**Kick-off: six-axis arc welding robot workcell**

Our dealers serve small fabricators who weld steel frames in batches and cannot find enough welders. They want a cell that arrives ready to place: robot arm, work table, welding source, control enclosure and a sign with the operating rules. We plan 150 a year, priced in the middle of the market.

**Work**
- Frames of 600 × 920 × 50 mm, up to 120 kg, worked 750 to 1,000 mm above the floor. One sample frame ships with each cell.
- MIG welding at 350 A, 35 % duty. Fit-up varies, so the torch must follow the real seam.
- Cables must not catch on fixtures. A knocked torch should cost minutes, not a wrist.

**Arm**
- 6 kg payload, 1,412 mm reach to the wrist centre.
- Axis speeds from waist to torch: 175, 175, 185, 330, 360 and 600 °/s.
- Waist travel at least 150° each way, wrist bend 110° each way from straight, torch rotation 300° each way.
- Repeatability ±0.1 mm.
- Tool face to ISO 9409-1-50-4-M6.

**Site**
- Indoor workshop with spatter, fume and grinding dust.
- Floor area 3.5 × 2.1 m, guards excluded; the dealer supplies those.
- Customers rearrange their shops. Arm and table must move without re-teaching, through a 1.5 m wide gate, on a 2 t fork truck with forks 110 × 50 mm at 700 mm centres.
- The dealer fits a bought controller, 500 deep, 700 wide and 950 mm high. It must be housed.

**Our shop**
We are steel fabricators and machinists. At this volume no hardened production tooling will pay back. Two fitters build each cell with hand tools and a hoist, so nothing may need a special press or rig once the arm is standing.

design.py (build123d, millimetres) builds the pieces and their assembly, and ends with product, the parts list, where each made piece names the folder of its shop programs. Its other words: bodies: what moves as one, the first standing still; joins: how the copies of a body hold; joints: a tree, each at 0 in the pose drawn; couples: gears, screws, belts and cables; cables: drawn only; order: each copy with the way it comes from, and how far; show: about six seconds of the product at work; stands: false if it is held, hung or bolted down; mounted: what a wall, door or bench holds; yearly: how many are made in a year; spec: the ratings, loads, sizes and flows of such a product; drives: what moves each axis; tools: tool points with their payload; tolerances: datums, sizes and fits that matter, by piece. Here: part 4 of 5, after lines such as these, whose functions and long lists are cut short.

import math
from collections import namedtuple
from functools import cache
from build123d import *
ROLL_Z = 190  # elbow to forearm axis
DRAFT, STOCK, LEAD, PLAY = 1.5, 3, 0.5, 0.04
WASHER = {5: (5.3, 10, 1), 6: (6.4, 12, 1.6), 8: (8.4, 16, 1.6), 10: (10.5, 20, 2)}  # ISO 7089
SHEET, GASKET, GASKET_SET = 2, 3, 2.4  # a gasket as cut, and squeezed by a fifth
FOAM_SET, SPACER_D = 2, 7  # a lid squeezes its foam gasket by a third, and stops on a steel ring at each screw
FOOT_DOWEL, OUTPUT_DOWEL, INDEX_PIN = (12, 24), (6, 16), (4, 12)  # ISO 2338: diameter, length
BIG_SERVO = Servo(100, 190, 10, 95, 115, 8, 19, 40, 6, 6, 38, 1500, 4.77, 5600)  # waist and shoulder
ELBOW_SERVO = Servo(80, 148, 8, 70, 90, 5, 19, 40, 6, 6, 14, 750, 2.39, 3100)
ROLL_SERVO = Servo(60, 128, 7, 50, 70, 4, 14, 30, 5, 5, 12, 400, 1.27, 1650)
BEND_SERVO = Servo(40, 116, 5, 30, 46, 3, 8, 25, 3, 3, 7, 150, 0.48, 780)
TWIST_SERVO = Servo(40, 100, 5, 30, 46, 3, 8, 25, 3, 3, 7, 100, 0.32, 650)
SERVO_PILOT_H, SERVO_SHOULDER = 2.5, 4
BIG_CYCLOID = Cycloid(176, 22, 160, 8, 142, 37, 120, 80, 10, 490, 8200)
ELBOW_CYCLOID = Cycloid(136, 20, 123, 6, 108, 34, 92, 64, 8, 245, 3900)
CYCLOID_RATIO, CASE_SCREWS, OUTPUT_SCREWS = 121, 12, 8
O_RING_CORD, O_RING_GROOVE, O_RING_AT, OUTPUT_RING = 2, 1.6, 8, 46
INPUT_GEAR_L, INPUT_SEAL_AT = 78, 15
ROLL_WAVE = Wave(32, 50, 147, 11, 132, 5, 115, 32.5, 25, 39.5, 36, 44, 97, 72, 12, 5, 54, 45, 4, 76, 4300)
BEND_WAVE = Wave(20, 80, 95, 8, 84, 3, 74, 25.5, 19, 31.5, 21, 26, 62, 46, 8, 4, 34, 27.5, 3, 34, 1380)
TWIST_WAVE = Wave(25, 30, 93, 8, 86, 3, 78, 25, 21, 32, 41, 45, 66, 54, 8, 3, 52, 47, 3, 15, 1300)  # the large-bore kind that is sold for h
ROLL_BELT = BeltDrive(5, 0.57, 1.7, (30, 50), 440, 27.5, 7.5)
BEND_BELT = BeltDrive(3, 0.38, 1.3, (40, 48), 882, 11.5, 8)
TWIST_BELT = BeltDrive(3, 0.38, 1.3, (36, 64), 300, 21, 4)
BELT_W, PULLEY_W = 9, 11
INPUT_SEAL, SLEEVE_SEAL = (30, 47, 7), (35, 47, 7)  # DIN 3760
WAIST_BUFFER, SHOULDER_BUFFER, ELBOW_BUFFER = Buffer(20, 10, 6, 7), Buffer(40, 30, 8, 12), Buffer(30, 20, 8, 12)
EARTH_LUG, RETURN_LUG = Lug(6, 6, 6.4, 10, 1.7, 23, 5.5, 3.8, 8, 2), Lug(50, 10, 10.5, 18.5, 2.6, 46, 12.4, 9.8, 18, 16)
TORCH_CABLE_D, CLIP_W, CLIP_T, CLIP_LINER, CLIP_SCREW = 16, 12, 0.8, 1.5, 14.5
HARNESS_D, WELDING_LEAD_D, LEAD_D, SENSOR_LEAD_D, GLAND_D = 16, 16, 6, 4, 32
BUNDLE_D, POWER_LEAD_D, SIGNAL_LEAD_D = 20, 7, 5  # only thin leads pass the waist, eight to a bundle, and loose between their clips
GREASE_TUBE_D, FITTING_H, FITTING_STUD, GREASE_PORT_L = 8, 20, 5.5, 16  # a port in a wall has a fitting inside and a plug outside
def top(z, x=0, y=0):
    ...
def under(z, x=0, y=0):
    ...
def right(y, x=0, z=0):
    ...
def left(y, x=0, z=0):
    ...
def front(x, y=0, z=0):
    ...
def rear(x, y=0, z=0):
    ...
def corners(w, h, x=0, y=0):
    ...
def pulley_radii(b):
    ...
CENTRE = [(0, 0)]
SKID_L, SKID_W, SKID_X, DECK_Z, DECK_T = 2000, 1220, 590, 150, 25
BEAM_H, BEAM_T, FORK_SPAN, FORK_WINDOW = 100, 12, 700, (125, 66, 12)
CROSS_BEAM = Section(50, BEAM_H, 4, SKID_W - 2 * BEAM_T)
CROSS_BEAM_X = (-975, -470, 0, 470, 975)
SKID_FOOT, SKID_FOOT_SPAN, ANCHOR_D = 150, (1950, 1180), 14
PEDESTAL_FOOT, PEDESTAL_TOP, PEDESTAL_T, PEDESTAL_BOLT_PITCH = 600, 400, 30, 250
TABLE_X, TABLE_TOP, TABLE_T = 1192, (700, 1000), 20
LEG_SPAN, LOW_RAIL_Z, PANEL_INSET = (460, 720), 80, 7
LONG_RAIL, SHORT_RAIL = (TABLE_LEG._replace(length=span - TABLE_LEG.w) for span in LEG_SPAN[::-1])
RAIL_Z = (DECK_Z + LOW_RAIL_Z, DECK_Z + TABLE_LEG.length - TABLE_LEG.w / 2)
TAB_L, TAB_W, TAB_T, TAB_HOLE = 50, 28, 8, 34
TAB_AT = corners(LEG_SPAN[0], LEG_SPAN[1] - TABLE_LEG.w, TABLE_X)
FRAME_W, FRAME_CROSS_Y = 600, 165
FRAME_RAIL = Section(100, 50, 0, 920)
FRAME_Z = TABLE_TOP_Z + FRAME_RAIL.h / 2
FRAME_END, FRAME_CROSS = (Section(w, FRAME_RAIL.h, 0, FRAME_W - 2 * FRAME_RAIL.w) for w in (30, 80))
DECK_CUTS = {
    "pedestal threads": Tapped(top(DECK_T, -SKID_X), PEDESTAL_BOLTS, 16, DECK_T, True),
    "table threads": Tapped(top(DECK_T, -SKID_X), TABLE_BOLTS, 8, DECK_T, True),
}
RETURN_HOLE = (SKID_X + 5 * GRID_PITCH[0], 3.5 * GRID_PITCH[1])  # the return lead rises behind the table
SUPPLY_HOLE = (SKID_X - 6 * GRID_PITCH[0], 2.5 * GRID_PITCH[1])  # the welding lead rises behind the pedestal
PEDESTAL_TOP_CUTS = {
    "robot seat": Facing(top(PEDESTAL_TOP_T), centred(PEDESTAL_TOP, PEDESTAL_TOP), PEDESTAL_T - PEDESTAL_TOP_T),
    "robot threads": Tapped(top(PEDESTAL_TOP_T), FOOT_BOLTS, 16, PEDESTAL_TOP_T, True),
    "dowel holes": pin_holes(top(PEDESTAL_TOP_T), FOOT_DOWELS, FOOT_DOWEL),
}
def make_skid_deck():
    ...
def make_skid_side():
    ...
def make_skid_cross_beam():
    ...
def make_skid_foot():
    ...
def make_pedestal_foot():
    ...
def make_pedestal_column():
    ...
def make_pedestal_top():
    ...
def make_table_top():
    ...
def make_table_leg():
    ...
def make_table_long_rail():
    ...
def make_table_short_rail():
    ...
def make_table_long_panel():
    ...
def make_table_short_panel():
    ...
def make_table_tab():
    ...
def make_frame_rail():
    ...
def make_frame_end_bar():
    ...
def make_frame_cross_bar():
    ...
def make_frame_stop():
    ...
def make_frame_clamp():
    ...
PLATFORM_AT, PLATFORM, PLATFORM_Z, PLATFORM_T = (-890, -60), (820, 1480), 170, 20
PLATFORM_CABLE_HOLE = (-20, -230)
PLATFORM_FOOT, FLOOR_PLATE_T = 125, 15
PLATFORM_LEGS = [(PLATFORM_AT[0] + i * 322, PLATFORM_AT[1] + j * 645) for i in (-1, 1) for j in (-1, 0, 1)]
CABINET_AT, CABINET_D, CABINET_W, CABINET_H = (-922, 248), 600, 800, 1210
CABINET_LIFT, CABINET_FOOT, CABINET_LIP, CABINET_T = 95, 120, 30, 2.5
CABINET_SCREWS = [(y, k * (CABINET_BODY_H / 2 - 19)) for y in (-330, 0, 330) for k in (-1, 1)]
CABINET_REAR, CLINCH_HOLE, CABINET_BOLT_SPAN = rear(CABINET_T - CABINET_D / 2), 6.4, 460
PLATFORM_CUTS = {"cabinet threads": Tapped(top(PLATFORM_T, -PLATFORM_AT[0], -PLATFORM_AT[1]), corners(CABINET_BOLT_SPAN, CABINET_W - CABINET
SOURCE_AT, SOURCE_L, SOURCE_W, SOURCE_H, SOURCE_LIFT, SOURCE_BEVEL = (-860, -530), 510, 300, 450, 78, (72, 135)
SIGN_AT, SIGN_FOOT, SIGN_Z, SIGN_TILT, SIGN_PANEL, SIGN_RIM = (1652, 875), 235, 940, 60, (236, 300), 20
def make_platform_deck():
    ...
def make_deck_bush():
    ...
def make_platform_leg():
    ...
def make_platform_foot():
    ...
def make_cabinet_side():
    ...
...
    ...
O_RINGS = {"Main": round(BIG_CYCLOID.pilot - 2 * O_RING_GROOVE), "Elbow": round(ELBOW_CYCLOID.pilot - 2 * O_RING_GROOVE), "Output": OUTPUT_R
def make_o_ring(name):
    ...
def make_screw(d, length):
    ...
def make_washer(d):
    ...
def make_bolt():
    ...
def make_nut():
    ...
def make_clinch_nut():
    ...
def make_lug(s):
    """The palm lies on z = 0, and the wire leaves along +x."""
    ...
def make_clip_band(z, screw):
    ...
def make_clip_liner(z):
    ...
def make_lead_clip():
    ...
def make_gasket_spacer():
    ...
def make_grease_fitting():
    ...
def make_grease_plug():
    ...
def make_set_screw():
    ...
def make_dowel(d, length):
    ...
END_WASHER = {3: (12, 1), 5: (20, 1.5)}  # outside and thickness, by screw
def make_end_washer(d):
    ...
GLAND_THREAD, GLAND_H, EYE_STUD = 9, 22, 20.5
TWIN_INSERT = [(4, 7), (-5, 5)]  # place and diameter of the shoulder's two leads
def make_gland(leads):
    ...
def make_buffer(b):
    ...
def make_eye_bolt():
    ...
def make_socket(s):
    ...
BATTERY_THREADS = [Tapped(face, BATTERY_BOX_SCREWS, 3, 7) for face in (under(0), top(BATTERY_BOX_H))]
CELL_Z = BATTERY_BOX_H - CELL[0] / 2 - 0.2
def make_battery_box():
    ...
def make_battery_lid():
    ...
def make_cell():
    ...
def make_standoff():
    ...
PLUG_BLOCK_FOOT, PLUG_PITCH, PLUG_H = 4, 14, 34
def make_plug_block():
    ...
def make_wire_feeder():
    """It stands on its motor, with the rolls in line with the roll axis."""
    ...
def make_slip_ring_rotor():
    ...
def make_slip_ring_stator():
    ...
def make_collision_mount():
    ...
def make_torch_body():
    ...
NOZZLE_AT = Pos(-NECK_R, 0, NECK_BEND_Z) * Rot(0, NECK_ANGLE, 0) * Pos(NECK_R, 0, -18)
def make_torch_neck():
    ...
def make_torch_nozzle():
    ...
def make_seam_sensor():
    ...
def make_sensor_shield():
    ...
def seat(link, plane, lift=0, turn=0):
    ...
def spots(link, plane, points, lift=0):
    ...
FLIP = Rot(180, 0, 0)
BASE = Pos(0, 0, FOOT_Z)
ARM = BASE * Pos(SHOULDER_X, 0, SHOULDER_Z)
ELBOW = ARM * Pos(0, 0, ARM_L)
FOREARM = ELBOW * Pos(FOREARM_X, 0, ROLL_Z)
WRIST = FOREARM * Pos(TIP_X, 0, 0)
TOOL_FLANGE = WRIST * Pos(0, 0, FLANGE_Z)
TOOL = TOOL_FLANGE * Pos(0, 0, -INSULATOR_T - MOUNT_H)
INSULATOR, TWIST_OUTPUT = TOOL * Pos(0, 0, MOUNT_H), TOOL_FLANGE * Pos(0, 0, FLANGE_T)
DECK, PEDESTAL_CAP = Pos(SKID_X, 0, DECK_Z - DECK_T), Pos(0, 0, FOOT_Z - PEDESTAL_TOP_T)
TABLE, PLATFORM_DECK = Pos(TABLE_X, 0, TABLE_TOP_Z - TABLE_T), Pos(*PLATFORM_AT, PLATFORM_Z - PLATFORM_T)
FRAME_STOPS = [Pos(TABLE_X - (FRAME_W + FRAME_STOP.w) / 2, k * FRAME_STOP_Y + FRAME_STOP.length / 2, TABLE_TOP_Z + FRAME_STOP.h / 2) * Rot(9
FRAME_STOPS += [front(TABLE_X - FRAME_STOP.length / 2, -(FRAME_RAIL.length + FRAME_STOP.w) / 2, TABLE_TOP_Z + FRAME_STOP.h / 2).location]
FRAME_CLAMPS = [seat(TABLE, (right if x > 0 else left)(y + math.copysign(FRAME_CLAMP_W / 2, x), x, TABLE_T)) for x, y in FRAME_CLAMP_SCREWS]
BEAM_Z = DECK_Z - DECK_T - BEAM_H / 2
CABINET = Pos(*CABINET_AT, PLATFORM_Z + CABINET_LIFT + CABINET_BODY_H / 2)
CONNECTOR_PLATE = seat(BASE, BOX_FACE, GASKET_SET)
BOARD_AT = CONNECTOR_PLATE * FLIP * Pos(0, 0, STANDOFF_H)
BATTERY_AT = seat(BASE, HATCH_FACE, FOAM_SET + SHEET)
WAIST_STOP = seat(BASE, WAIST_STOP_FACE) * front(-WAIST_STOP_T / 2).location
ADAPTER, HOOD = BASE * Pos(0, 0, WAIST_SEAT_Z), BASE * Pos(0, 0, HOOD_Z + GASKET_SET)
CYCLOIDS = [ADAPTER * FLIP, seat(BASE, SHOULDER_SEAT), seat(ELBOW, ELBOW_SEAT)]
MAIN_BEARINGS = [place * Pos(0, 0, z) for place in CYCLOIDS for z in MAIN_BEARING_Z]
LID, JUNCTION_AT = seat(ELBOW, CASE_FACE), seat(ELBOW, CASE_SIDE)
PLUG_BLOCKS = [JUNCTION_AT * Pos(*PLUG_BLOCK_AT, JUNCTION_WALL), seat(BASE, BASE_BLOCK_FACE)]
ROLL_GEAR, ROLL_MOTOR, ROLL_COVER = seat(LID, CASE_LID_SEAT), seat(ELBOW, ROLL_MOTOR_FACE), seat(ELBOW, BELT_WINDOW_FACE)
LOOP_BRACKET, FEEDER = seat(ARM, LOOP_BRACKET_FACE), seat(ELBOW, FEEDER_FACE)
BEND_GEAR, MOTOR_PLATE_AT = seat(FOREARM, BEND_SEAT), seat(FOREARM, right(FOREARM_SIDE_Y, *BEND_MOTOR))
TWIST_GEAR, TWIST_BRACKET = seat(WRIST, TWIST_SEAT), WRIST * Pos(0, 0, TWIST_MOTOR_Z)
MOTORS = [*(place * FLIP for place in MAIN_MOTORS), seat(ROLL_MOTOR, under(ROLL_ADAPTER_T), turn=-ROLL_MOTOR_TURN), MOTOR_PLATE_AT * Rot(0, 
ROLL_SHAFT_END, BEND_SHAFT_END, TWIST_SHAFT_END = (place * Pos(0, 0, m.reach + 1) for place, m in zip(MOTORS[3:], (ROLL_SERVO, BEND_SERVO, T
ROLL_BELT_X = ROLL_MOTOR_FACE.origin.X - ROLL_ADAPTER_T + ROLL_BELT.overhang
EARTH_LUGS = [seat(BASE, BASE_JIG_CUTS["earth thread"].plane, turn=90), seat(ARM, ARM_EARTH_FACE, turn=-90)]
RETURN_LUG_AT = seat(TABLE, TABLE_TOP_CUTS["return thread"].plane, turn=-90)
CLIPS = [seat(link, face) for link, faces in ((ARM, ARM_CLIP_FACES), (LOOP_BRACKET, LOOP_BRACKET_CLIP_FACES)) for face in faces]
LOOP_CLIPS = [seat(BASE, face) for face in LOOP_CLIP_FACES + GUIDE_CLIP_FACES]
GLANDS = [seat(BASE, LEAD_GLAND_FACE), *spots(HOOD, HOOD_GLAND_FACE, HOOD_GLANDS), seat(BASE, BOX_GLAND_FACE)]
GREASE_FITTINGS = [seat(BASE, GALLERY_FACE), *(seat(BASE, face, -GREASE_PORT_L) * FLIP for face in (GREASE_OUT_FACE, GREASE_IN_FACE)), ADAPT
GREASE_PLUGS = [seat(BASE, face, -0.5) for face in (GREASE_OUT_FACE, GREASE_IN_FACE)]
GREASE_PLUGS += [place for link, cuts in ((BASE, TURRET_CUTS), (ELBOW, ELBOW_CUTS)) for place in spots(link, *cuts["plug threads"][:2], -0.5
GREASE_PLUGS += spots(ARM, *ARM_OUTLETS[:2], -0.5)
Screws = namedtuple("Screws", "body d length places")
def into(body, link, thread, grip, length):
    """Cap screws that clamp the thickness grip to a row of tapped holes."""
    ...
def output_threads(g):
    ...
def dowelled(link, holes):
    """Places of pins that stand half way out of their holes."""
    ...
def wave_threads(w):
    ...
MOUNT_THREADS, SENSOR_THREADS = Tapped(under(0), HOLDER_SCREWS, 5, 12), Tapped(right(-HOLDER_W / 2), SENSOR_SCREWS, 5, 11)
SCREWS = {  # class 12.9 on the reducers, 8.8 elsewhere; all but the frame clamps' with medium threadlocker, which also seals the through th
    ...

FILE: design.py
    "hatch": into("ground", BASE, BASE_CUTS["hatch threads"], FOAM_SET + SHEET, 10),
    "battery box": into("ground", BATTERY_AT, BATTERY_THREADS[0], SHEET, 8),
    "battery lid": into("ground", BATTERY_AT, BATTERY_THREADS[1], BATTERY_LID_T, 8),
    "base plug block": into("ground", BASE, BASE_JIG_CUTS["plug threads"], PLUG_BLOCK_FOOT, 10),
    **{f"loop clip {k}": into("ground", BASE, BASE_JIG_CUTS[f"clip thread {k}"], CLIP_GRIP + WASHER[5][2], 12) for k in (1, 2)},
    "loop rest": into("ground", BASE, BASE_JIG_CUTS["rest threads"], REST_FOOT_T, 12),
    "waist output": into("ground", CYCLOIDS[0], output_threads(BIG_CYCLOID), OUTPUT_WEB, 30),
    "waist case": into("turret", BASE, TURRET_CUTS["waist threads"], ADAPTER_T + BIG_CYCLOID.flange, 75),
    "waist motor": into("turret", ADAPTER, ADAPTER_CUTS["motor threads"], BIG_SERVO.flange, 25),
    "waist gear": Screws("waist rotor", 6, 55, [MOTORS[0] * Pos(0, 0, SERVO_SHOULDER + INPUT_GEAR_L)]),
    "hood": into("turret", BASE, TURRET_JIG_CUTS["hood threads"], GASKET_SET + HOOD_FLANGE, 16),
    "hood lid": into("turret", HOOD, HOOD_CUTS["lid threads"], SHEET, 8),
    **{f"guide clip {k}": Screws("turret", 5, 12, spots(BASE, face, [(LOOP_CLIP_SCREW, 0)], CLIP_GRIP + WASHER[5][2])) for k, face in enumerate(GUIDE_CLIP_FACES, 1)},
    "waist stop": into("turret", BASE, TURRET_CUTS["stop threads"], WAIST_STOP_BAR[1], 30),
    "shoulder case": into("turret", BASE, TURRET_CUTS["reducer threads"], BIG_CYCLOID.flange, 35),
    "shoulder motor": into("turret", BASE, TURRET_CUTS["motor threads"], BIG_SERVO.flange, 25),
    "shoulder gear": Screws("shoulder rotor", 6, 55, [MOTORS[1] * Pos(0, 0, SERVO_SHOULDER + INPUT_GEAR_L)]),
    "shoulder output": into("lower arm", CYCLOIDS[1], output_threads(BIG_CYCLOID), OUTPUT_WEB + WASHER[10][2], 30),
    "shoulder cover": into("lower arm", ARM, ARM_BEVEL_CUTS[0]["shoulder cover threads"], SHEET, 10),
    "elbow output": into("lower arm", CYCLOIDS[2], output_threads(ELBOW_CYCLOID), OUTPUT_WEB + WASHER[8][2], 30),
    "elbow cover": into("lower arm", ARM, ARM_BEVEL_CUTS[1]["elbow cover threads"], SHEET, 10),
    **{f"arm clip {k}": into("lower arm", ARM, ARM_JIG_CUTS[f"clip thread {k}"], CLIP_GRIP + WASHER[5][2], 12) for k in (1, 2)},
    "loop bracket": into("lower arm", ARM, ARM_JIG_CUTS["bracket threads"], LOOP_BRACKET_T, 12),
    **{f"bracket clip {k}": into("lower arm", LOOP_BRACKET, LOOP_BRACKET_CUTS[f"clip thread {k}"], CLIP_GRIP + WASHER[5][2], 8) for k in (1, 2)},
    "arm earth": into("lower arm", ARM, ARM_JIG_CUTS["earth thread"], EARTH_LUG.t, 10),
    "elbow case": into("elbow", ELBOW, ELBOW_CUTS["reducer threads"], ELBOW_CYCLOID.flange, 30),
    "elbow motor": into("elbow", ELBOW, ELBOW_CUTS["motor threads"], ELBOW_SERVO.flange, 18),
    "elbow gear": Screws("elbow rotor", 6, 55, [MOTORS[2] * Pos(0, 0, SERVO_SHOULDER + INPUT_GEAR_L)]),
    "harness guide": into("elbow", ELBOW, ELBOW_JIG_CUTS["clamp threads"], CLAMP_GRIP, 50),
    "harness clamp": Screws("elbow", 5, 30, spots(ELBOW, CLAMP_FACE, [CLAMP_BOLT], CLAMP_GRIP)),
    "junction box": into("elbow", ELBOW, ELBOW_CUTS["junction threads"], JUNCTION_WALL, 16),
    "plug block": Screws("elbow", 4, 10, spots(PLUG_BLOCKS[0], top(PLUG_BLOCK_FOOT), PLUG_BLOCK_SCREWS)),
    "junction lid": into("elbow", JUNCTION_AT, JUNCTION_CUTS["lid threads"], FOAM_SET + SHEET, 10),
    "case lid": into("elbow", ELBOW, ELBOW_CUTS["lid threads"], CASE_LID_T - CASE_LID_CUTS["screw seats"].depth, 30),
    "roll case": into("elbow", LID, CASE_LID_CUTS["reducer threads"], ROLL_WAVE.flange, 20),
    "roll motor": into("elbow", ROLL_MOTOR, ROLL_ADAPTER_CUTS["motor threads"], ROLL_SERVO.flange, 12),
    "roll adapter": into("elbow", ELBOW, ELBOW_CUTS["adapter threads"], ROLL_ADAPTER_T + WASHER[5][2], 16),
    "roll belt cover": into("elbow", ELBOW, ELBOW_CUTS["cover threads"], ROLL_COVER_GRIP, 12),
    "lifting point": into("elbow", ELBOW, ELBOW_CUTS["lifting thread"], WASHER[10][2], 16),
    "feeder": into("elbow", ELBOW, ELBOW_JIG_CUTS["feeder threads"], FEEDER_FOOT_T, 16),
    "roll motor pulley": Screws("roll rotor", 5, 12, [ROLL_SHAFT_END * Pos(0, 0, END_WASHER[5][1])]),
    "roll reducer pulley": into("roll input", ROLL_GEAR, wave_threads(ROLL_WAVE)[1], ROLL_BELT.web, 12),
    "roll output": into("forearm", ROLL_GEAR, wave_threads(ROLL_WAVE)[0], ROOT_T + WASHER[5][2], 20),
    **{f"{end} of the cap": into("forearm", FOREARM, FOREARM_CUTS[f"{end} cap thread"], CAP_EAR_T, 10) for end in CAP_SEATS},
    "bend case": into("forearm", FOREARM, FOREARM_CUTS["reducer threads"], BEND_WAVE.flange, 16),
    "bend motor": into("forearm", MOTOR_PLATE_AT, MOTOR_PLATE_CUTS["motor threads"], BEND_SERVO.flange, 8),
    "motor plate": into("forearm", FOREARM, FOREARM_CUTS["motor plate threads"], MOTOR_PLATE_T, 10),
    "motor cover": into("forearm", FOREARM, FOREARM_CUTS["motor cover threads"], COVER_GRIP, 25),
    "belt cover": into("forearm", FOREARM, FOREARM_CUTS["belt cover threads"], COVER_GRIP, 25),
    "pulley guard": into("forearm", FOREARM, FOREARM_CUTS["guard threads"], GUARD_GRIP, 25),
    "motor pulley": Screws("bend rotor", 3, 8, [BEND_SHAFT_END * Pos(0, 0, END_WASHER[3][1])]),
    "reducer pulley": into("bend input", BEND_GEAR, wave_threads(BEND_WAVE)[1], BEND_BELT.web, 12),
    "bend output": into("wrist", BEND_GEAR, wave_threads(BEND_WAVE)[0], WRIST_INNER_Y - BEND_OUT_Y, 16),
    "twist case": into("wrist", WRIST, WRIST_CUTS["twist reducer threads"], TWIST_WAVE.flange, 16),
    "twist motor": into("wrist", TWIST_BRACKET, TWIST_BRACKET_CUTS["motor threads"], TWIST_SERVO.flange, 8),
    "twist bracket": into("wrist", WRIST, WRIST_CUTS["bracket threads"], TWIST_BRACKET_T, 10),
    "lead clip": into("wrist", WRIST, WRIST_CUTS["clip thread"], 2 * LEAD_CLIP_T, 10),
    "wrist cover": into("wrist", WRIST, WRIST_CUTS["cover threads"], WRIST_COVER_GRIP, 16),
    "twist motor pulley": Screws("twist rotor", 3, 8, [TWIST_SHAFT_END * Pos(0, 0, END_WASHER[3][1])]),
    "twist reducer pulley": into("twist input", TWIST_GEAR, wave_threads(TWIST_WAVE)[1], TWIST_BELT.web, 8),
    "twist output": into("flange", TWIST_GEAR, wave_threads(TWIST_WAVE)[0], FLANGE_GRIP, 12),
    "insulator": into("flange", TOOL_FLANGE, FLANGE_CUTS["tool threads"], INSULATOR_GRIP + WASHER[6][2], 16),
    "mount": into("flange", INSULATOR, INSULATOR_CUTS["mount threads"], MOUNT_GRIP, 20),
    "holder": into("flange", TOOL, MOUNT_THREADS, HOLDER_GRIP, 45),
    "pinch": Screws("flange", 6, 35, spots(TOOL, *HOLDER_CUTS["pinch seats"][:2], -HOLDER_CUTS["pinch seats"].depth)),
    "bracket": into("flange", TOOL, HOLDER_CUTS["bracket threads"], BRACKET_T, 16),
    "sensor": into("flange", TOOL, SENSOR_THREADS, BRACKET_T, 16),
}


def cap_screws(d, length):
    return [place * make_screw(d, length) for row in SCREWS.values() if (row.d, row.length) == (d, length) for place in row.places]


CLIP_SCREWS = [f"{where} clip {k}" for where in ("arm", "bracket", "loop", "guide") for k in (1, 2)]
WASHED = {5: (*CLIP_SCREWS, "roll adapter", "roll output"), 6: ("insulator",), 8: ("elbow output",), 10: ("shoulder output", "return lead", "lifting point")}


def washers(d):
    return each(make_washer(d), [place * Pos(0, 0, -WASHER[d][2]) for fastening in WASHED[d] for place in SCREWS[fastening].places])


def washer_names(fastening):
    d = SCREWS[fastening].d
    return copies(f"Washer M{d}", len(SCREWS[fastening].places), 1 + sum(len(SCREWS[f].places) for f in WASHED[d][:WASHED[d].index(fastening)]))


def copies(name, count, first=1):
    return [f"{name}-{k}" for k in range(first, first + count)]


def screw_names(joint):
    row, before = SCREWS[joint], list(SCREWS.values())[:list(SCREWS).index(joint)]
    return copies(f"Screw M{row.d}x{row.length}", len(row.places), 1 + sum(len(r.places) for r in before if r[1:3] == row[1:3]))


def each(piece, places):
    return [place * piece for place in places]


OUTPUT_DOWELS = [*dowelled(BASE, BASE_CUTS["dowel hole"]), *dowelled(ARM, ARM_CUTS["shoulder dowel hole"]), *dowelled(ARM, ARM_CUTS["elbow dowel hole"])]
INDEX_PINS = [*(gear * Pos(*wave_pin(w), w.out + 0.5 - INDEX_PIN[1] / 2) for gear, w in ((ROLL_GEAR, ROLL_WAVE), (BEND_GEAR, BEND_WAVE), (TWIST_GEAR, TWIST_WAVE))),
              *dowelled(TOOL, HOLDER_CUTS["mount pin holes"]), *dowelled(TOOL, HOLDER_CUTS["torch pin hole"]), *dowelled(ELBOW, ELBOW_CUTS["cover pin holes"])]

if __name__ == "__main__":
    assembly = Compound(children=[
        DECK * make_skid_deck(),  # Skid deck-1
        *each(make_skid_side(), [Pos(SKID_X, y, BEAM_Z) * Rot(90, 0, 0) for y in (BEAM_T - SKID_W / 2, SKID_W / 2)]),  # Skid side
        *each(make_skid_cross_beam(), [Pos(SKID_X + x, CROSS_BEAM.length / 2, BEAM_Z) * Rot(90, 0, 0) for x in CROSS_BEAM_X]),  # Skid cross beam
        *each(make_skid_foot(), [Pos(*p) for p in corners(*SKID_FOOT_SPAN, SKID_X)]),  # Skid foot
        Pos(0, 0, DECK_Z) * make_pedestal_foot(),  # Pedestal foot-1
        Pos(0, 0, DECK_Z + PEDESTAL_T) * make_pedestal_column(),  # Pedestal column-1
        PEDESTAL_CAP * make_pedestal_top(),  # Pedestal top-1
        *each(make_dowel(*FOOT_DOWEL), dowelled(PEDESTAL_CAP, PEDESTAL_TOP_CUTS["dowel holes"])),  # Foot dowel
        TABLE * make_table_top(),  # Table top-1
        RETURN_LUG_AT * make_lug(RETURN_LUG),  # Return lug-1
        *each(make_table_leg(), [Pos(*p, DECK_Z) for p in corners(*LEG_SPAN, TABLE_X)]),  # Table leg

        *each(make_table_long_rail(), [Pos(TABLE_X + k * LEG_SPAN[0] / 2, LONG_RAIL.length / 2, z) * Rot(90, 0, 0) for k in (-1, 1) for z in RAIL_Z]),  # Table long rail
        *each(make_table_short_rail(), [Pos(TABLE_X - SHORT_RAIL.length / 2, k * LEG_SPAN[1] / 2, z) * Rot(0, 90, 0) for k in (-1, 1) for z in RAIL_Z]),  # Table short rail
        *each(make_table_long_panel(), [front(TABLE_X + k * (LEG_SPAN[0] / 2 + PANEL_INSET) - SHEET / 2, 0, sum(RAIL_Z) / 2).location for k in (-1, 1)]),  # Table long panel
        *each(make_table_short_panel(), [left(k * (LEG_SPAN[1] / 2 + PANEL_INSET) - SHEET / 2, TABLE_X, sum(RAIL_Z) / 2).location for k in (-1, 1)]),  # Table short panel
        *each(make_table_tab(), [Pos(x, y, DECK_Z) * Rot(0, 0, -math.copysign(90, y)) for x, y in TAB_AT]),  # Table tab
        *each(make_frame_rail(), [Pos(TABLE_X + k * (FRAME_W - FRAME_RAIL.w) / 2, FRAME_RAIL.length / 2, FRAME_Z) * Rot(90, 0, 0) for k in (-1, 1)]),  # Frame rail
        *each(make_frame_end_bar(), [front(TABLE_X - FRAME_END.length / 2, k * (FRAME_RAIL.length - FRAME_END.w) / 2, FRAME_Z).location for k in (-1, 1)]),  # Frame end bar
        *each(make_frame_cross_bar(), [front(TABLE_X - FRAME_CROSS.length / 2, k * FRAME_CROSS_Y, FRAME_Z).location for k in (-1, 1)]),  # Frame cross bar
        *each(make_frame_stop(), FRAME_STOPS),  # Frame stop
        *each(make_frame_clamp(), FRAME_CLAMPS),  # Frame clamp
        PLATFORM_DECK * make_platform_deck(),  # Platform deck-1
        *each(make_deck_bush(), [Pos(*RETURN_HOLE, DECK_Z), PLATFORM_DECK * Pos(*PLATFORM_CABLE_HOLE, PLATFORM_T), Pos(*SUPPLY_HOLE, DECK_Z)]),  # Deck bush
        *each(make_bolt(), spots(DECK, *DECK_CUTS["table threads"][:2], TAB_T) + spots(PLATFORM_DECK, *PLATFORM_CUTS["cabinet threads"][:2], CABINET_T)),  # Bolt
        *each(make_platform_leg(), [Pos(*p, FLOOR_PLATE_T) for p in PLATFORM_LEGS]),  # Platform leg
        *each(make_platform_foot(), [Pos(*p) for p in PLATFORM_LEGS]),  # Platform foot
        CABINET * make_cabinet_shell(),  # Cabinet shell-1
        *each(make_cabinet_side(), [Pos(*CABINET_AT, PLATFORM_Z) * Rot(0, 0, a) * Pos(0, -CABINET_W / 2) for a in (0, 180)]),  # Cabinet side
        *each(make_clinch_nut(), [place * FLIP for place in spots(CABINET, CABINET_REAR, CABINET_SCREWS, -CABINET_T)]),  # Clinch nut
        seat(CABINET, CABINET_REAR) * make_cabinet_back(),  # Cabinet back-1
        Pos(*SOURCE_AT, PLATFORM_Z) * make_welding_source(),  # Welding source-1
        Pos(*SIGN_AT) * make_sign_foot(),  # Sign foot-1
        Pos(*SIGN_AT, FLOOR_PLATE_T) * make_sign_post(),  # Sign post-1
        Pos(*SIGN_AT, SIGN_Z) * Rot(0, SIGN_TILT, 0) * make_sign_panel(),  # Sign panel-1
        BASE * make_base(),  # Base-1
        BASE * make_loop_rest(),  # Loop rest-1
        BASE * Pos(0, 0, WAIST_SEAL_Z) * make_waist_seal(),  # Waist seal-1
        *each(make_lug(EARTH_LUG), EARTH_LUGS),  # Earth lug
        seat(BASE, BOX_FACE) * make_connector_gasket(),  # Connector gasket-1
        CONNECTOR_PLATE * make_connector_plate(),  # Connector plate-1
        CONNECTOR_PLATE * Pos(*POWER_SOCKET.at, BOX_PLATE_T) * make_socket(POWER_SOCKET),  # Socket-1
        CONNECTOR_PLATE * Pos(*SIGNAL_SOCKET.at, BOX_PLATE_T) * make_socket(SIGNAL_SOCKET),  # Signal socket-1
        *each(make_standoff(), spots(CONNECTOR_PLATE, under(0), BOARD_SCREWS)),  # Standoff
        BOARD_AT * make_encoder_board(),  # Encoder board-1
        seat(BASE, HATCH_FACE) * make_hatch_gasket(),  # Hatch gasket-1
        *each(make_gasket_spacer(), spots(BASE, HATCH_FACE, HATCH_SCREWS) + spots(JUNCTION_AT, top(JUNCTION_H), JUNCTION_LID_SCREWS)),  # Gasket spacer
        seat(BASE, HATCH_FACE, FOAM_SET) * make_battery_hatch(),  # Battery hatch-1
        BATTERY_AT * make_battery_box(),  # Battery box-1
        seat(BATTERY_AT, right(CELL[1] / 2, 0, CELL_Z)) * make_cell(),  # Cell-1
        seat(BATTERY_AT, top(BATTERY_BOX_H)) * make_battery_lid(),  # Battery lid-1
        BASE * make_turret(),  # Turret-1
        ADAPTER * make_waist_adapter(),  # Waist adapter-1
        seat(BASE, GUIDE_FACE) * make_guide_tube(),  # Guide tube-1
        WAIST_STOP * make_waist_stop(),  # Waist stop-1
        *each(make_buffer(WAIST_BUFFER), [seat(WAIST_STOP, side(k * WAIST_STOP_STEM[0] / 2, WAIST_BUFFER_DROP, WAIST_STOP_T / 2)) for side, k in ((front, 1), (rear, -1))]),  # Waist buffer
        BASE * Pos(0, 0, HOOD_Z) * make_hood_gasket(),  # Hood gasket-1
        HOOD * make_turret_hood(),  # Turret hood-1
        seat(HOOD, HOOD_LID_FACE) * make_hood_lid(),  # Hood lid-1
        *each(make_eye_bolt(), [seat(BASE, face, turn=turn) for face, turn in zip(EYE_FACES, (90, 0))]),  # Eye bolt
        *each(make_buffer(SHOULDER_BUFFER), [seat(BASE, face) for face in SHOULDER_BUFFER_FACES.values()]),  # Shoulder buffer
        *each(make_buffer(ELBOW_BUFFER), [seat(ARM, ELBOW_BUFFER_FACE), seat(ELBOW, UP_BUFFER_FACE)]),  # Elbow buffer
        GLANDS[0] * make_gland(TWIN_INSERT),  # Twin gland-1
        *each(make_gland([(0, HARNESS_D)]), GLANDS[1:]),  # Cable gland
        *each(make_grease_plug(), GREASE_PLUGS),  # Grease plug
        *each(make_grease_fitting(), GREASE_FITTINGS),  # Grease fitting
        *each(make_dowel(*OUTPUT_DOWEL), OUTPUT_DOWELS),  # Output dowel
        *each(make_dowel(*INDEX_PIN), INDEX_PINS),  # Index pin
        *each(make_cycloid_case(BIG_CYCLOID), CYCLOIDS[:2]),  # Main reducer case
        *each(make_cycloid_output(BIG_CYCLOID), CYCLOIDS[:2]),  # Main reducer output
        *each(make_bearing_ring(output_bearing(BIG_CYCLOID), True, 3), MAIN_BEARINGS[:4]),  # Main bearing outer ring
        *each(make_bearing_ring(output_bearing(BIG_CYCLOID), False, 3), MAIN_BEARINGS[:4]),  # Main bearing inner ring
        *each(make_shaft_seal(output_seal(BIG_CYCLOID)[0]), [seat(place, under(output_seal(BIG_CYCLOID)[1])) for place in CYCLOIDS[:2]]),  # Main output seal
        *each(make_input_gear(), [place * Pos(0, 0, SERVO_SHOULDER) for place in MOTORS[:2]]),  # Main reducer input gear
        *each(make_o_ring("Main"), [place * Pos(0, 0, -O_RING_AT) for place in CYCLOIDS[:2]]),  # Main O-ring
        *each(make_o_ring("Output"), [place * Pos(0, 0, g.out + O_RING_GROOVE / 2) for place, g in zip(CYCLOIDS, (BIG_CYCLOID, BIG_CYCLOID, ELBOW_CYCLOID))]),  # Output O-ring
        *each(make_shaft_seal(INPUT_SEAL), [place * Pos(0, 0, INPUT_SEAL_AT - INPUT_SEAL[2]) for place in MOTORS[:3]]),  # Input seal
        *each(make_servo_stator(BIG_SERVO), MOTORS[:2]),  # Main motor stator
        *each(make_servo_rotor(BIG_SERVO), MOTORS[:2]),  # Main motor rotor
        *each(make_servo_brake(BIG_SERVO), MOTORS[:2]),  # Main motor brake
        *each(make_servo_encoder(BIG_SERVO), MOTORS[:2]),  # Main motor encoder
        ARM * make_lower_arm(),  # Lower arm-1
        seat(ARM, ARM_COVER_FACES[0]) * make_shoulder_cover(),  # Shoulder cover-1
        seat(ARM, ARM_COVER_FACES[1]) * make_elbow_cover(),  # Elbow cover-1
        LOOP_BRACKET * make_loop_bracket(),  # Loop bracket-1
        CYCLOIDS[2] * make_cycloid_case(ELBOW_CYCLOID),  # Elbow reducer case-1
        CYCLOIDS[2] * make_cycloid_output(ELBOW_CYCLOID),  # Elbow reducer output-1
        *each(make_bearing_ring(output_bearing(ELBOW_CYCLOID), True, 3), MAIN_BEARINGS[4:]),  # Elbow bearing outer ring
        *each(make_bearing_ring(output_bearing(ELBOW_CYCLOID), False, 3), MAIN_BEARINGS[4:]),  # Elbow bearing inner ring
        seat(CYCLOIDS[2], under(output_seal(ELBOW_CYCLOID)[1])) * make_shaft_seal(output_seal(ELBOW_CYCLOID)[0]),  # Elbow output seal-1
        MOTORS[2] * Pos(0, 0, SERVO_SHOULDER) * make_input_gear(),  # Elbow reducer input gear-1
        CYCLOIDS[2] * Pos(0, 0, -O_RING_AT) * make_o_ring("Elbow"),  # Elbow O-ring-1
        MOTORS[2] * make_servo_stator(ELBOW_SERVO),  # Elbow motor stator-1
        MOTORS[2] * make_servo_rotor(ELBOW_SERVO),  # Elbow motor rotor-1
        MOTORS[2] * make_servo_brake(ELBOW_SERVO),  # Elbow motor brake-1
        MOTORS[2] * make_servo_encoder(ELBOW_SERVO),  # Elbow motor encoder-1
        ELBOW * make_elbow_housing(),  # Elbow housing-1
        seat(ELBOW, CLAMP_FACE) * make_harness_guide(),  # Harness guide-1
        seat(ELBOW, CLAMP_FACE) * make_harness_guide_cap(),  # Harness guide cap-1
        seat(seat(ELBOW, CLAMP_FACE), under(CLAMP_ARM[2], *CLAMP_BOLT)) * make_nut(),  # Nut-1
        *each(make_clip_band(CLIP_Z, CLIP_SCREW), CLIPS),  # P-clip band
        *each(make_clip_liner(CLIP_Z), CLIPS),  # P-clip liner
        *each(make_clip_band(LOOP_CLIP_Z, LOOP_CLIP_SCREW), LOOP_CLIPS),  # Loop clip band
        *each(make_clip_liner(LOOP_CLIP_Z), LOOP_CLIPS),  # Loop clip liner
        JUNCTION_AT * make_junction_box(),  # Junction box-1
        JUNCTION_AT * make_entry_seal(),  # Entry seal-1
        *each(make_plug_block(), PLUG_BLOCKS),  # Plug block
        JUNCTION_AT * Pos(0, 0, JUNCTION_H) * make_junction_gasket(),  # Junction gasket-1
        JUNCTION_AT * Pos(0, 0, JUNCTION_H + FOAM_SET) * make_junction_lid(),  # Junction lid-1
        LID * make_roll_case_lid(),  # Roll case lid-1
        *each(make_dowel(6, 20), spots(LID, top(-10), CASE_DOWELS)),  # Dowel
        ROLL_COVER * make_roll_belt_cover(),  # Roll belt cover-1
        seat(ROLL_COVER, ROLL_COVER_CUTS["seal seat"].plane, -SLEEVE_SEAL[2]) * make_shaft_seal(SLEEVE_SEAL),  # Sleeve seal-1
        FEEDER * make_wire_feeder(),  # Wire feeder-1
        ROLL_MOTOR * make_roll_adapter(),  # Roll adapter-1
        MOTORS[3] * make_servo_stator(ROLL_SERVO),  # Roll motor stator-1
        MOTORS[3] * make_servo_rotor(ROLL_SERVO),  # Roll motor rotor-1
        MOTORS[3] * make_servo_brake(ROLL_SERVO),  # Roll motor brake-1
        MOTORS[3] * make_servo_encoder(ROLL_SERVO),  # Roll motor encoder-1
        MOTORS[3] * Pos(0, 0, ROLL_BELT.overhang) * make_motor_pulley(ROLL_BELT, ROLL_SERVO),  # Roll motor pulley-1
        ROLL_SHAFT_END * make_end_washer(5),  # End washer M5-1
        seat(ELBOW, rear(ROLL_BELT_X, 0, ROLL_Z)) * make_reducer_pulley(ROLL_BELT, ROLL_WAVE, ROLL_SEAT_X - ROLL_WAVE.tail - ROLL_BELT_X, flanges=(-1,)),  # Roll reducer pulley-1
        seat(ELBOW, front(ROLL_BELT_X - BELT_W / 2, 0, ROLL_Z)) * make_belt(ROLL_BELT, LOBE, (0, 0)),  # Roll belt-1
        ROLL_GEAR * make_wave_housing(ROLL_WAVE),  # Roll reducer housing-1
        ROLL_GEAR * make_wave_output(ROLL_WAVE),  # Roll reducer output-1
        ROLL_GEAR * make_wave_input(ROLL_WAVE),  # Roll reducer input-1
        ROLL_GEAR * Pos(0, 0, ROLLER_BEARING_Z) * make_bearing_ring(output_bearing(ROLL_WAVE), True),  # Roll bearing outer ring-1
        ROLL_GEAR * Pos(0, 0, ROLLER_BEARING_Z) * make_bearing_ring(output_bearing(ROLL_WAVE), False),  # Roll bearing inner ring-1
        FOREARM * make_forearm(),  # Forearm-1
        FOREARM * make_forearm_cap(),  # Forearm cap-1
        seat(FOREARM, rear(ROOT_T)) * make_roll_sleeve(),  # Roll sleeve-1
        MOTOR_PLATE_AT * make_bend_motor_plate(),  # Bend motor plate-1
        MOTORS[4] * make_servo_stator(BEND_SERVO),  # Bend motor stator-1
        MOTOR_PLATE_AT * make_servo_rotor(BEND_SERVO),  # Bend motor rotor-1
        MOTORS[4] * make_servo_brake(BEND_SERVO),  # Bend motor brake-1
        MOTORS[4] * make_servo_encoder(BEND_SERVO),  # Bend motor encoder-1
        seat(FOREARM, right(BELT_Y, *BEND_MOTOR)) * make_motor_pulley(BEND_BELT, BEND_SERVO),  # Motor pulley-1
        *each(make_end_washer(3), [BEND_SHAFT_END, TWIST_SHAFT_END]),  # End washer M3
        seat(FOREARM, right(BELT_Y, TIP_X)) * make_reducer_pulley(BEND_BELT, BEND_WAVE, BEND_SEAT_Y - BEND_WAVE.tail - BELT_Y),  # Reducer pulley-1
        seat(FOREARM, right(BELT_Y + BELT_W / 2)) * make_belt(BEND_BELT, BEND_MOTOR, (TIP_X, 0)),  # Belt-1
        FOREARM * make_pulley_guard(),  # Pulley guard-1
        FOREARM * make_bend_motor_cover(),  # Bend motor cover-1
        FOREARM * make_belt_cover(),  # Belt cover-1
        BEND_GEAR * make_wave_housing(BEND_WAVE),  # Bend reducer housing-1
        BEND_GEAR * make_wave_output(BEND_WAVE),  # Bend reducer output-1
        BEND_GEAR * make_wave_input(BEND_WAVE),  # Bend reducer input-1
        BEND_GEAR * Pos(0, 0, ROLLER_BEARING_Z) * make_bearing_ring(output_bearing(BEND_WAVE), True),  # Bend bearing outer ring-1
        BEND_GEAR * Pos(0, 0, ROLLER_BEARING_Z) * make_bearing_ring(output_bearing(BEND_WAVE), False),  # Bend bearing inner ring-1
        WRIST * make_wrist_body(),  # Wrist body-1
        seat(WRIST, right(WRIST_INNER_Y)) * make_bend_sleeve(),  # Bend sleeve-1
        seat(WRIST, LEAD_CLIP_FACE) * make_lead_clip(),  # Lead clip-1
        WRIST * make_wrist_cover(),  # Wrist cover-1
        MOTORS[5] * make_servo_stator(TWIST_SERVO),  # Twist motor stator-1
        MOTORS[5] * make_servo_rotor(TWIST_SERVO),  # Twist motor rotor-1
        MOTORS[5] * make_servo_brake(TWIST_SERVO),  # Twist motor brake-1
        MOTORS[5] * make_servo_encoder(TWIST_SERVO),  # Twist motor encoder-1
        TWIST_BRACKET * make_twist_motor_bracket(),  # Twist motor bracket-1
        MOTORS[5] * Pos(0, 0, TWIST_BELT.overhang) * make_motor_pulley(TWIST_BELT, TWIST_SERVO),  # Twist motor pulley-1
        seat(TWIST_GEAR, under(-TWIST_WAVE.tail)) * make_reducer_pulley(TWIST_BELT, TWIST_WAVE, 0),  # Twist reducer pulley-1
        seat(WRIST, top(TWIST_BELT_Z - BELT_W / 2)) * make_belt(TWIST_BELT, (TWIST_X, TWIST_Y), (0, 0)),  # Twist belt-1
        TWIST_GEAR * make_wave_housing(TWIST_WAVE),  # Twist reducer housing-1
        TWIST_GEAR * make_wave_output(TWIST_WAVE),  # Twist reducer output-1
        TWIST_GEAR * make_wave_input(TWIST_WAVE),  # Twist reducer input-1
        TWIST_GEAR * Pos(0, 0, ROLLER_BEARING_Z) * make_bearing_ring(output_bearing(TWIST_WAVE), True),  # Twist bearing outer ring-1
        TWIST_GEAR * Pos(0, 0, ROLLER_BEARING_Z) * make_bearing_ring(output_bearing(TWIST_WAVE), False),  # Twist bearing inner ring-1
        TWIST_OUTPUT * make_twist_sleeve(),  # Twist sleeve-1
        TWIST_OUTPUT * Pos(0, 0, TWIST_SLEEVE_L) * make_cable_bush(),  # Cable bush-1
        TWIST_OUTPUT * make_slip_ring_rotor(),  # Slip ring rotor-1
        TWIST_OUTPUT * make_slip_ring_stator(),  # Slip ring stator-1
        *each(make_set_screw(), [seat(TWIST_OUTPUT, thread.plane, -PLAY / 2) for thread in SLIP_RING_THREADS]),  # Set screw
        TOOL_FLANGE * make_tool_flange(),  # Tool flange-1
        *each(make_dowel(6, 12), dowelled(TOOL_FLANGE, FLANGE_CUTS["dowel hole"]) + dowelled(INSULATOR, INSULATOR_CUTS["mount dowel hole"])),  # Tool dowel
        INSULATOR * make_insulating_flange(),  # Insulating flange-1
        TOOL * make_collision_mount(),  # Collision mount-1
        TOOL * make_torch_holder(),  # Torch holder-1
        TOOL * make_torch_body(),  # Torch body-1
        TOOL * make_torch_neck(),  # Torch neck-1
        TOOL * NOZZLE_AT * make_torch_nozzle(),  # Torch nozzle-1
        seat(TOOL, right(-HOLDER_W / 2)) * make_sensor_bracket(),  # Sensor bracket-1
        TOOL * make_seam_sensor(),  # Seam sensor-1
        TOOL * Pos(SENSOR_X, 0, SENSOR_Z[0]) * make_sensor_shield(),  # Sensor shield-1
        *washers(5),  # Washer M5
        *washers(6),  # Washer M6
        *washers(8),  # Washer M8
        *washers(10),  # Washer M10
        *cap_screws(3, 6),  # Screw M3x6
        *cap_screws(3, 8),  # Screw M3x8
        *cap_screws(3, 12),  # Screw M3x12
        *cap_screws(3, 16),  # Screw M3x16
        *cap_screws(4, 10),  # Screw M4x10
        *cap_screws(4, 12),  # Screw M4x12

        *cap_screws(4, 16),  # Screw M4x16
        *cap_screws(4, 25),  # Screw M4x25
        *cap_screws(5, 8),  # Screw M5x8
        *cap_screws(5, 12),  # Screw M5x12
        *cap_screws(5, 16),  # Screw M5x16
        *cap_screws(5, 18),  # Screw M5x18
        *cap_screws(5, 20),  # Screw M5x20
        *cap_screws(5, 30),  # Screw M5x30
        *cap_screws(5, 45),  # Screw M5x45
        *cap_screws(5, 50),  # Screw M5x50
        *cap_screws(6, 10),  # Screw M6x10
        *cap_screws(6, 16),  # Screw M6x16
        *cap_screws(6, 30),  # Screw M6x30
        *cap_screws(6, 35),  # Screw M6x35
        *cap_screws(6, 55),  # Screw M6x55
        *cap_screws(8, 25),  # Screw M8x25
        *cap_screws(8, 30),  # Screw M8x30
        *cap_screws(8, 35),  # Screw M8x35
        *cap_screws(8, 75),  # Screw M8x75
        *cap_screws(8, 80),  # Screw M8x80
        *cap_screws(10, 16),  # Screw M10x16
        *cap_screws(10, 30),  # Screw M10x30
        *cap_screws(16, 50),  # Screw M16x50
    ])


# ---------------------------------------------------------------- the product
ORANGE, GREY, DARK, WHITE, LILAC = "#d2601f paint", "#9b9b9b paint", "#555555 paint", "#e2e2e2 paint", "#9a92be paint"
STEEL, SHEET_STEEL, TOUGH_STEEL, CAST_ALLOY, ALLOY = "mild steel S235", "steel DC01", "alloy steel 42CrMo4", "aluminium A356", "aluminium 6061-T6"
MADE = [
    (STEEL, GREY, "Skid deck", "Skid side", "Skid cross beam"),
    (STEEL, DARK, "Pedestal foot", "Pedestal column", "Pedestal top"),
    (STEEL, LILAC, "Table leg", "Table long rail", "Table short rail", "Table tab"),
    (SHEET_STEEL, LILAC, "Table long panel", "Table short panel"),
    (STEEL, "grey steel", "Table top", "Frame rail", "Frame end bar", "Frame cross bar", "Frame stop", "Frame clamp"),
    (STEEL, WHITE, "Skid foot", "Platform deck", "Platform leg", "Platform foot", "Sign foot", "Sign post"),
    (SHEET_STEEL, WHITE, "Cabinet shell", "Cabinet side", "Cabinet back", "Sign panel"),
    ("ductile iron", ORANGE, "Base", "Turret"),  # EN-GJS-500-7: their stops take shocks
    (CAST_ALLOY, ORANGE, "Turret hood", "Lower arm", "Elbow housing", "Junction box", "Forearm", "Wrist body"),
    (SHEET_STEEL, ORANGE, "Connector plate", "Battery hatch"),
    ("aluminium 5052-H32", ORANGE, "Shoulder cover", "Elbow cover", "Junction lid", "Hood lid"),
    (ALLOY, ORANGE, "Roll adapter", "Roll case lid", "Roll belt cover"),
    (STEEL, ORANGE, "Loop bracket"),
    ("PA12", ORANGE, "Forearm cap", "Bend motor cover", "Belt cover", "Wrist cover", "Harness guide", "Harness guide cap"),
    (ALLOY, "aluminium", "Waist adapter", "Roll sleeve", "Bend sleeve", "Twist sleeve", "Torch holder", "Sensor bracket"),
    (TOUGH_STEEL, "bright steel", "Tool flange"),
    ("PA12", "black plastic", "Guide tube", "Loop rest", "Pulley guard"),
    ("structural steel S355", "zinc steel", "Waist stop"),
    ("phenolic laminate", "light grey plastic", "Insulating flange"),
    (STEEL, "zinc steel", "Bend motor plate", "Twist motor bracket"),
    ("rubber NBR", "black rubber", "Connector gasket", "Hood gasket", "Entry seal"),
    ("foam", "black rubber", "Hatch gasket", "Junction gasket"),  # closed-cell EPDM
    ("acetal (POM)", "black plastic", "Cable bush", "Deck bush"),
    ("FR4", "green plastic", "Encoder board"),
]


def bought(name, finish, grams, threads=(), material="steel"):
    return {"bought": name, "material": material, "finish": finish, "grams": round(grams, 1), **({"threads": list(threads)} if threads else {})}


def servo_pieces(name, m, finish):
    unit = f"AC servomotor 200 V {m.watts} W, {m.frame} mm flange, {m.torque} N m, keyed shaft, with 24 V brake, thermal protector and absolute encoder"
    return {f"{name} motor stator": bought(unit, finish, 0.55 * m.grams),
            f"{name} motor rotor": bought(unit, "bright steel", 0.25 * m.grams, tapped(top(m.reach), CENTRE, m.end_screw, 3 * m.end_screw)),
            f"{name} motor brake": bought(unit, finish, 0.15 * m.grams),
            f"{name} motor encoder": bought(unit, finish, 0.05 * m.grams, material="aluminium")}


def cycloid_pieces(name, g):
    unit = f"two-stage cycloidal reducer, {CYCLOID_RATIO} to 1, {g.torque} N m, with angular contact bearings, output seal and input gear"
    return {f"{name} reducer case": bought(unit, ORANGE, 0.39 * g.grams),
            **{f"{name} bearing {ring} ring": bought(unit, "bright steel", 0.8 * g.out_d, material="bearing steel") for ring in ("outer", "inner")},
            f"{name} output seal": bought(unit, "black rubber", 15, material="rubber NBR"),
            f"{name} reducer output": bought(unit, "bright steel", 0.55 * g.grams, tapped(*output_threads(g)[:4])),
            f"{name} reducer input gear": bought(unit, "blackened steel", 250)}


def wave_pieces(name, w, kind="hollow"):
    unit = f"strain wave reducer, {kind} unit {w.size} with crossed roller bearing, {w.ratio} to 1, {w.torque} N m, bore {w.bore}"
    return {f"{name} reducer housing": bought(unit, "blackened steel", 0.71 * w.grams),
            **{f"{name} bearing {ring} ring": bought(unit, "bright steel", 0.8 * w.out_d, material="bearing steel") for ring in ("outer", "inner")},
            f"{name} reducer output": bought(unit, "bright steel", 0.17 * w.grams, tapped(*wave_threads(w)[0][:4])),
            f"{name} reducer input": bought(unit, "bright steel", 0.06 * w.grams, tapped(*wave_threads(w)[1][:4]))}


def belt_pieces(names, b, m, w):
    kind, (small, large) = f"timing pulley HTD {b.pitch}M", pulley_radii(b)
    return dict(zip(names, (
        bought(f"{kind}, {b.teeth[0]} teeth, {BELT_W} mm belt, bore {m.shaft}, keyway", "aluminium", 0.115 * small ** 2, material="aluminium"),
        bought(f"{kind}, {b.teeth[1]} teeth, {BELT_W} mm belt, flange mounted, bore {w.bore + 1}", "aluminium", 0.1 * (large ** 2 - w.bore ** 2 / 4), material="aluminium"),
        bought(f"timing belt round-tooth {b.pitch} mm, {BELT_W} wide, endless, {b.length} long", "black rubber", b.pitch * b.length / 130, material="rubber CR"))))


TORCH_UNIT, SENSOR_UNIT = "robot MIG torch 350 A, air cooled, 22 degree neck, with index tab", "laser seam tracking sensor 24 V 8 W, Ethernet"
SLIP_RING_UNIT = f"through-bore slip ring on ball bearings, bore {TWIST_SLEEVE_D}, {SLIP_RING_D} across, 8 circuits 2 A, four of them for Ethernet, with leads"
CLIP_UNIT, BATTERY_UNIT = "P-clip {} mm, band 12 wide, rubber-lined steel, M5", "sealed battery case for one AA cell, with screwed lid, lead and keyed plug"
PIECES = {
    **{name: {"folder": name.lower().replace(" ", "_"), "material": material, "finish": finish} for material, finish, *names in MADE for name in names},
    **servo_pieces("Main", BIG_SERVO, ORANGE), **servo_pieces("Elbow", ELBOW_SERVO, DARK), **servo_pieces("Roll", ROLL_SERVO, ORANGE),
    **servo_pieces("Bend", BEND_SERVO, DARK), **servo_pieces("Twist", TWIST_SERVO, DARK),
    **cycloid_pieces("Main", BIG_CYCLOID), **cycloid_pieces("Elbow", ELBOW_CYCLOID), **wave_pieces("Roll", ROLL_WAVE), **wave_pieces("Bend", BEND_WAVE),
    **wave_pieces("Twist", TWIST_WAVE, "large-bore"),
    **belt_pieces(("Roll motor pulley", "Roll reducer pulley", "Roll belt"), ROLL_BELT, ROLL_SERVO, ROLL_WAVE),
    **belt_pieces(("Motor pulley", "Reducer pulley", "Belt"), BEND_BELT, BEND_SERVO, BEND_WAVE),
    **belt_pieces(("Twist motor pulley", "Twist reducer pulley", "Twist belt"), TWIST_BELT, TWIST_SERVO, TWIST_WAVE),
    **{name: bought("rotary shaft seal {} x {} x {}, type A, nbr".format(*size), "black rubber", size[1] / 3, material="rubber NBR")
       for name, size in (("Input seal", INPUT_SEAL), ("Sleeve seal", SLEEVE_SEAL))},
    **{f"{name} O-ring": {"bought": f"ORING {bore:g}x{O_RING_CORD}"} for name, bore in O_RINGS.items()},
    **{f"Washer M{d}": {"bought": f"ISO7089 M{d}"} for d in WASHER},
    **{f"End washer M{d}": bought(f"large washer {d + 0.3} x {size[0]} x {size[1]}", "zinc steel", d - 2) for d, size in END_WASHER.items()},
    **{f"Screw M{row.d}x{row.length}": {"bought": f"ISO4762 M{row.d}x{row.length}", "finish": "blackened steel"} for row in SCREWS.values()},
    "Bolt": {"bought": "ISO4017 M8x20"},
    "Nut": {"bought": "ISO4032 M5"},
    "Clinch nut": {"bought": "CLINCH M5"},
    "Grease plug": {"bought": "ISO4026 M8x8"},
    "Set screw": {"bought": "ISO4026 M3x6"},
    "Dowel": {"bought": "ISO2338 6x20"},
    "Tool dowel": {"bought": "ISO2338 6x12"},
    **{name: {"bought": "ISO2338 {}x{}".format(*size)} for name, size in (("Foot dowel", FOOT_DOWEL), ("Output dowel", OUTPUT_DOWEL), ("Index pin", INDEX_PIN))},
    **{name: bought(f"split cable entry M{GLAND_D} x 1.5 {insert}", "black plastic", 24, tapped(Plane.XY, CENTRE, GLAND_D, GLAND_THREAD, True), "PA6")
       for name, insert in (("Cable gland", f"with a slit insert for {HARNESS_D} mm"), ("Twin gland", "with a slit two-hole insert for 7 and 5 mm"))},
    **{f"{name} buffer": bought(f"stop buffer {b.d} x {b.h} with M{b.screw} stud", "black rubber", b.d * b.h / 20, tapped(Plane.XY, CENTRE, b.screw, b.stud, True), "TPU")
       for name, b in (("Waist", WAIST_BUFFER), ("Shoulder", SHOULDER_BUFFER), ("Elbow", ELBOW_BUFFER))},
    **{f"{name} lug": bought(f"bare ring terminal {lug.wire} mm2, M{lug.screw}", "tin", lug.grams, material="copper, tinned") for name, lug in (("Earth", EARTH_LUG), ("Return", RETURN_LUG))},
    "P-clip band": bought(CLIP_UNIT.format(HARNESS_D), "zinc steel", 7),
    "P-clip liner": bought(CLIP_UNIT.format(HARNESS_D), "black rubber", 2, material="rubber EPDM"),
    "Loop clip band": bought(CLIP_UNIT.format(BUNDLE_D), "zinc steel", 8),
    "Loop clip liner": bought(CLIP_UNIT.format(BUNDLE_D), "black rubber", 2.4, material="rubber EPDM"),
    "Slip ring stator": bought(SLIP_RING_UNIT, "black plastic", 80, material="aluminium"),
    "Slip ring rotor": bought(SLIP_RING_UNIT, "aluminium", 35, [t for thread in SLIP_RING_THREADS for t in tapped(*thread[:4])], "aluminium"),
    "Lead clip": bought(f"P-clip {LEAD_D} mm, nylon, M4", "black plastic", 1, material="PA6"),
    "Waist seal": bought("V-ring seal VL-300, nbr", "black rubber", 38, material="rubber NBR"),
    "Gasket spacer": bought(f"spacer ring 4.3 x {SPACER_D} x {FOAM_SET}", "zinc steel", 0.4),
    "Grease fitting": bought(f"push-in fitting M8, {GREASE_TUBE_D} mm tube, straight, for grease", "nickel", 12, tapped(Plane.XY, CENTRE, 8, FITTING_STUD, True), "brass"),
    "Eye bolt": bought("lifting eye bolt DIN 580 M12", ORANGE, 180, tapped(Plane.XY, CENTRE, 12, EYE_STUD, True)),
    **{name: bought(f"circular flange socket, shell {s.shell}, {s.poles} poles, 500 V 13 A, keyed", "aluminium", s.d ** 2 / 20, material="aluminium") for name, s in zip(("Socket", "Signal socket"), SOCKETS)},
    "Battery box": bought(BATTERY_UNIT, "black plastic", 35, [t for thread in BATTERY_THREADS for t in tapped(*thread[:4])], "PC"),
    "Battery lid": bought(BATTERY_UNIT, "black plastic", 9, material="PC"),
    "Cell": bought("lithium primary cell ER14505, AA, 3.6 V", "blue plastic", 18),
    "Standoff": bought("hexagon standoff M3 x 10, male and female", "brass", 2, tapped(Plane.XY, CENTRE, 3, BOX_PLATE_T, True) + tapped(top(STANDOFF_H), CENTRE, 3, 7), "brass"),
    "Plug block": bought("harness connector block, five keyed 20-pole plugs, 250 V 13 A", "black plastic", 80, material="PA6"),
    "Collision mount": bought("torch collision sensor 24 V, hollow, with lead, plug and an outlet for the seam sensor", "aluminium", 580, tapped(*MOUNT_THREADS[:4]), "aluminium"),
    "Torch body": bought(TORCH_UNIT, "black plastic", 320, material="brass"),
    "Torch neck": bought(TORCH_UNIT, "chrome", 170, material="copper"),
    "Torch nozzle": bought(TORCH_UNIT, "blackened steel", 130, material="copper"),
    "Seam sensor": bought(SENSOR_UNIT, WHITE, 560, tapped(*SENSOR_THREADS[:4]), "aluminium"),
    "Sensor shield": bought(SENSOR_UNIT, "black paint", 70, material="aluminium"),
    "Wire feeder": bought("compact robot wire feeder 42 V 60 W, 0.8 to 1.2 mm wire, insulated case, swivelling torch connector", DARK, 1500, material="PA6-GF30"),
    "Welding source": bought("MIG welding power source 350 A with feeder control and gas valve", "#b3abdc paint", 45000),
}


def one(*names):
    return [f"{name}-1" for name in names]


def motor_case(name, k=1):
    return [f"{name} motor {part}-{k}" for part in ("stator", "brake", "encoder")]


def cycloid_case(name, k=1):
    return [f"{name} reducer case-{k}", f"{name} output seal-{k}", *copies(f"{name} bearing outer ring", 2, 2 * k - 1)]


def cycloid_output(name, k=1):
    return [f"{name} reducer output-{k}", *copies(f"{name} bearing inner ring", 2, 2 * k - 1)]


def wave_case(name):
    return one(f"{name} reducer housing", f"{name} bearing outer ring")


def wave_output(name):
    return one(f"{name} reducer output", f"{name} bearing inner ring")


def clip(k):
    """The clips of the lower arm count first, then those of the waist."""
    return [f"P-clip {part}-{k}" if k <= len(CLIPS) else f"Loop clip {part}-{k - len(CLIPS)}" for part in ("band", "liner")]


HATCH_SPACERS, JUNCTION_SPACERS = copies("Gasket spacer", len(HATCH_SCREWS)), copies("Gasket spacer", len(JUNCTION_LID_SCREWS), len(HATCH_SCREWS) + 1)
BODIES = {
    "ground": cycloid_output("Main", 1),
    "turret": [*one("Turret", "Waist adapter", "Guide tube", "Waist stop", "Hood gasket", "Turret hood", "Hood lid", "Twin gland"), *copies("Cable gland", 2), *copies("Eye bolt", 2), *copies("Grease plug", 3, 2),
               *copies("Grease fitting", 2, 3), *copies("Waist buffer", 2), *copies("Shoulder buffer", 2), *clip(7), *clip(8),
               *cycloid_case("Main", 1), *cycloid_case("Main", 2), *copies("Main O-ring", 2), *copies("Input seal", 2), *motor_case("Main", 1), *motor_case("Main", 2)],
    "waist rotor": one("Main motor rotor", "Main reducer input gear"),
    "shoulder rotor": ["Main motor rotor-2", "Main reducer input gear-2"],
    "lower arm": [*one("Lower arm", "Shoulder cover", "Elbow cover", "Elbow buffer", "Loop bracket"), *cycloid_output("Main", 2), *cycloid_output("Elbow"), *copies("Output O-ring", 2, 2),
                  *copies("Output dowel", 2, 2), *copies("Grease plug", 4, 7), *clip(1), *clip(2), *clip(3), *clip(4), "Earth lug-2"],
    "elbow": [*one("Elbow housing", "Elbow O-ring", "Harness guide", "Junction box", "Entry seal", "Plug block", "Junction lid", "Roll case lid", "Sleeve seal"), *wave_case("Roll"),
              *one("Roll adapter", "Roll belt", "Roll belt cover", "Wire feeder", "Harness guide cap", "Nut", "Junction gasket"), *JUNCTION_SPACERS, *copies("Index pin", 2, 7), "Elbow buffer-2",
              *cycloid_case("Elbow"), "Input seal-3", *copies("Grease plug", 2, 5), *copies("Dowel", 2), *motor_case("Elbow"), *motor_case("Roll")],
    "elbow rotor": one("Elbow motor rotor", "Elbow reducer input gear"),
    "roll rotor": one("Roll motor rotor", "Roll motor pulley", "End washer M5"),
    "roll input": one("Roll reducer input", "Roll reducer pulley"),
    "forearm": [*one("Forearm", "Forearm cap", "Index pin", "Roll sleeve", "Bend motor plate", "Belt", "Pulley guard", "Bend motor cover", "Belt cover"),
                *wave_output("Roll"), *wave_case("Bend"), *motor_case("Bend")],
    "bend rotor": one("Bend motor rotor", "Motor pulley", "End washer M3"),
    "bend input": one("Bend reducer input", "Reducer pulley"),
    "wrist": [*one("Wrist body", "Bend sleeve", "Wrist cover", "Twist motor bracket", "Twist belt", "Lead clip", "Slip ring stator"), "Index pin-2", *wave_output("Bend"), *wave_case("Twist"), *motor_case("Twist")],
    "twist rotor": [*one("Twist motor rotor", "Twist motor pulley"), "End washer M3-2"],
    "twist input": one("Twist reducer input", "Twist reducer pulley"),
    "flange": [*one("Tool flange", "Twist sleeve", "Cable bush", "Insulating flange", "Collision mount", "Torch holder", "Torch body", "Torch neck", "Torch nozzle", "Sensor bracket", "Seam sensor", "Sensor shield"),
               *wave_output("Twist"), *copies("Tool dowel", 2), *copies("Index pin", 4, 3), "Slip ring rotor-1", *copies("Set screw", 2)],
}
for fastening, row in SCREWS.items():
    BODIES[row.body] += screw_names(fastening) + (washer_names(fastening) if fastening in WASHED.get(row.d, ()) else [])


def joined(how, firsts, seconds):
    return [[a, b, how] for a in firsts for b in seconds]


TABLE_LEGS = copies("Table leg", 4)
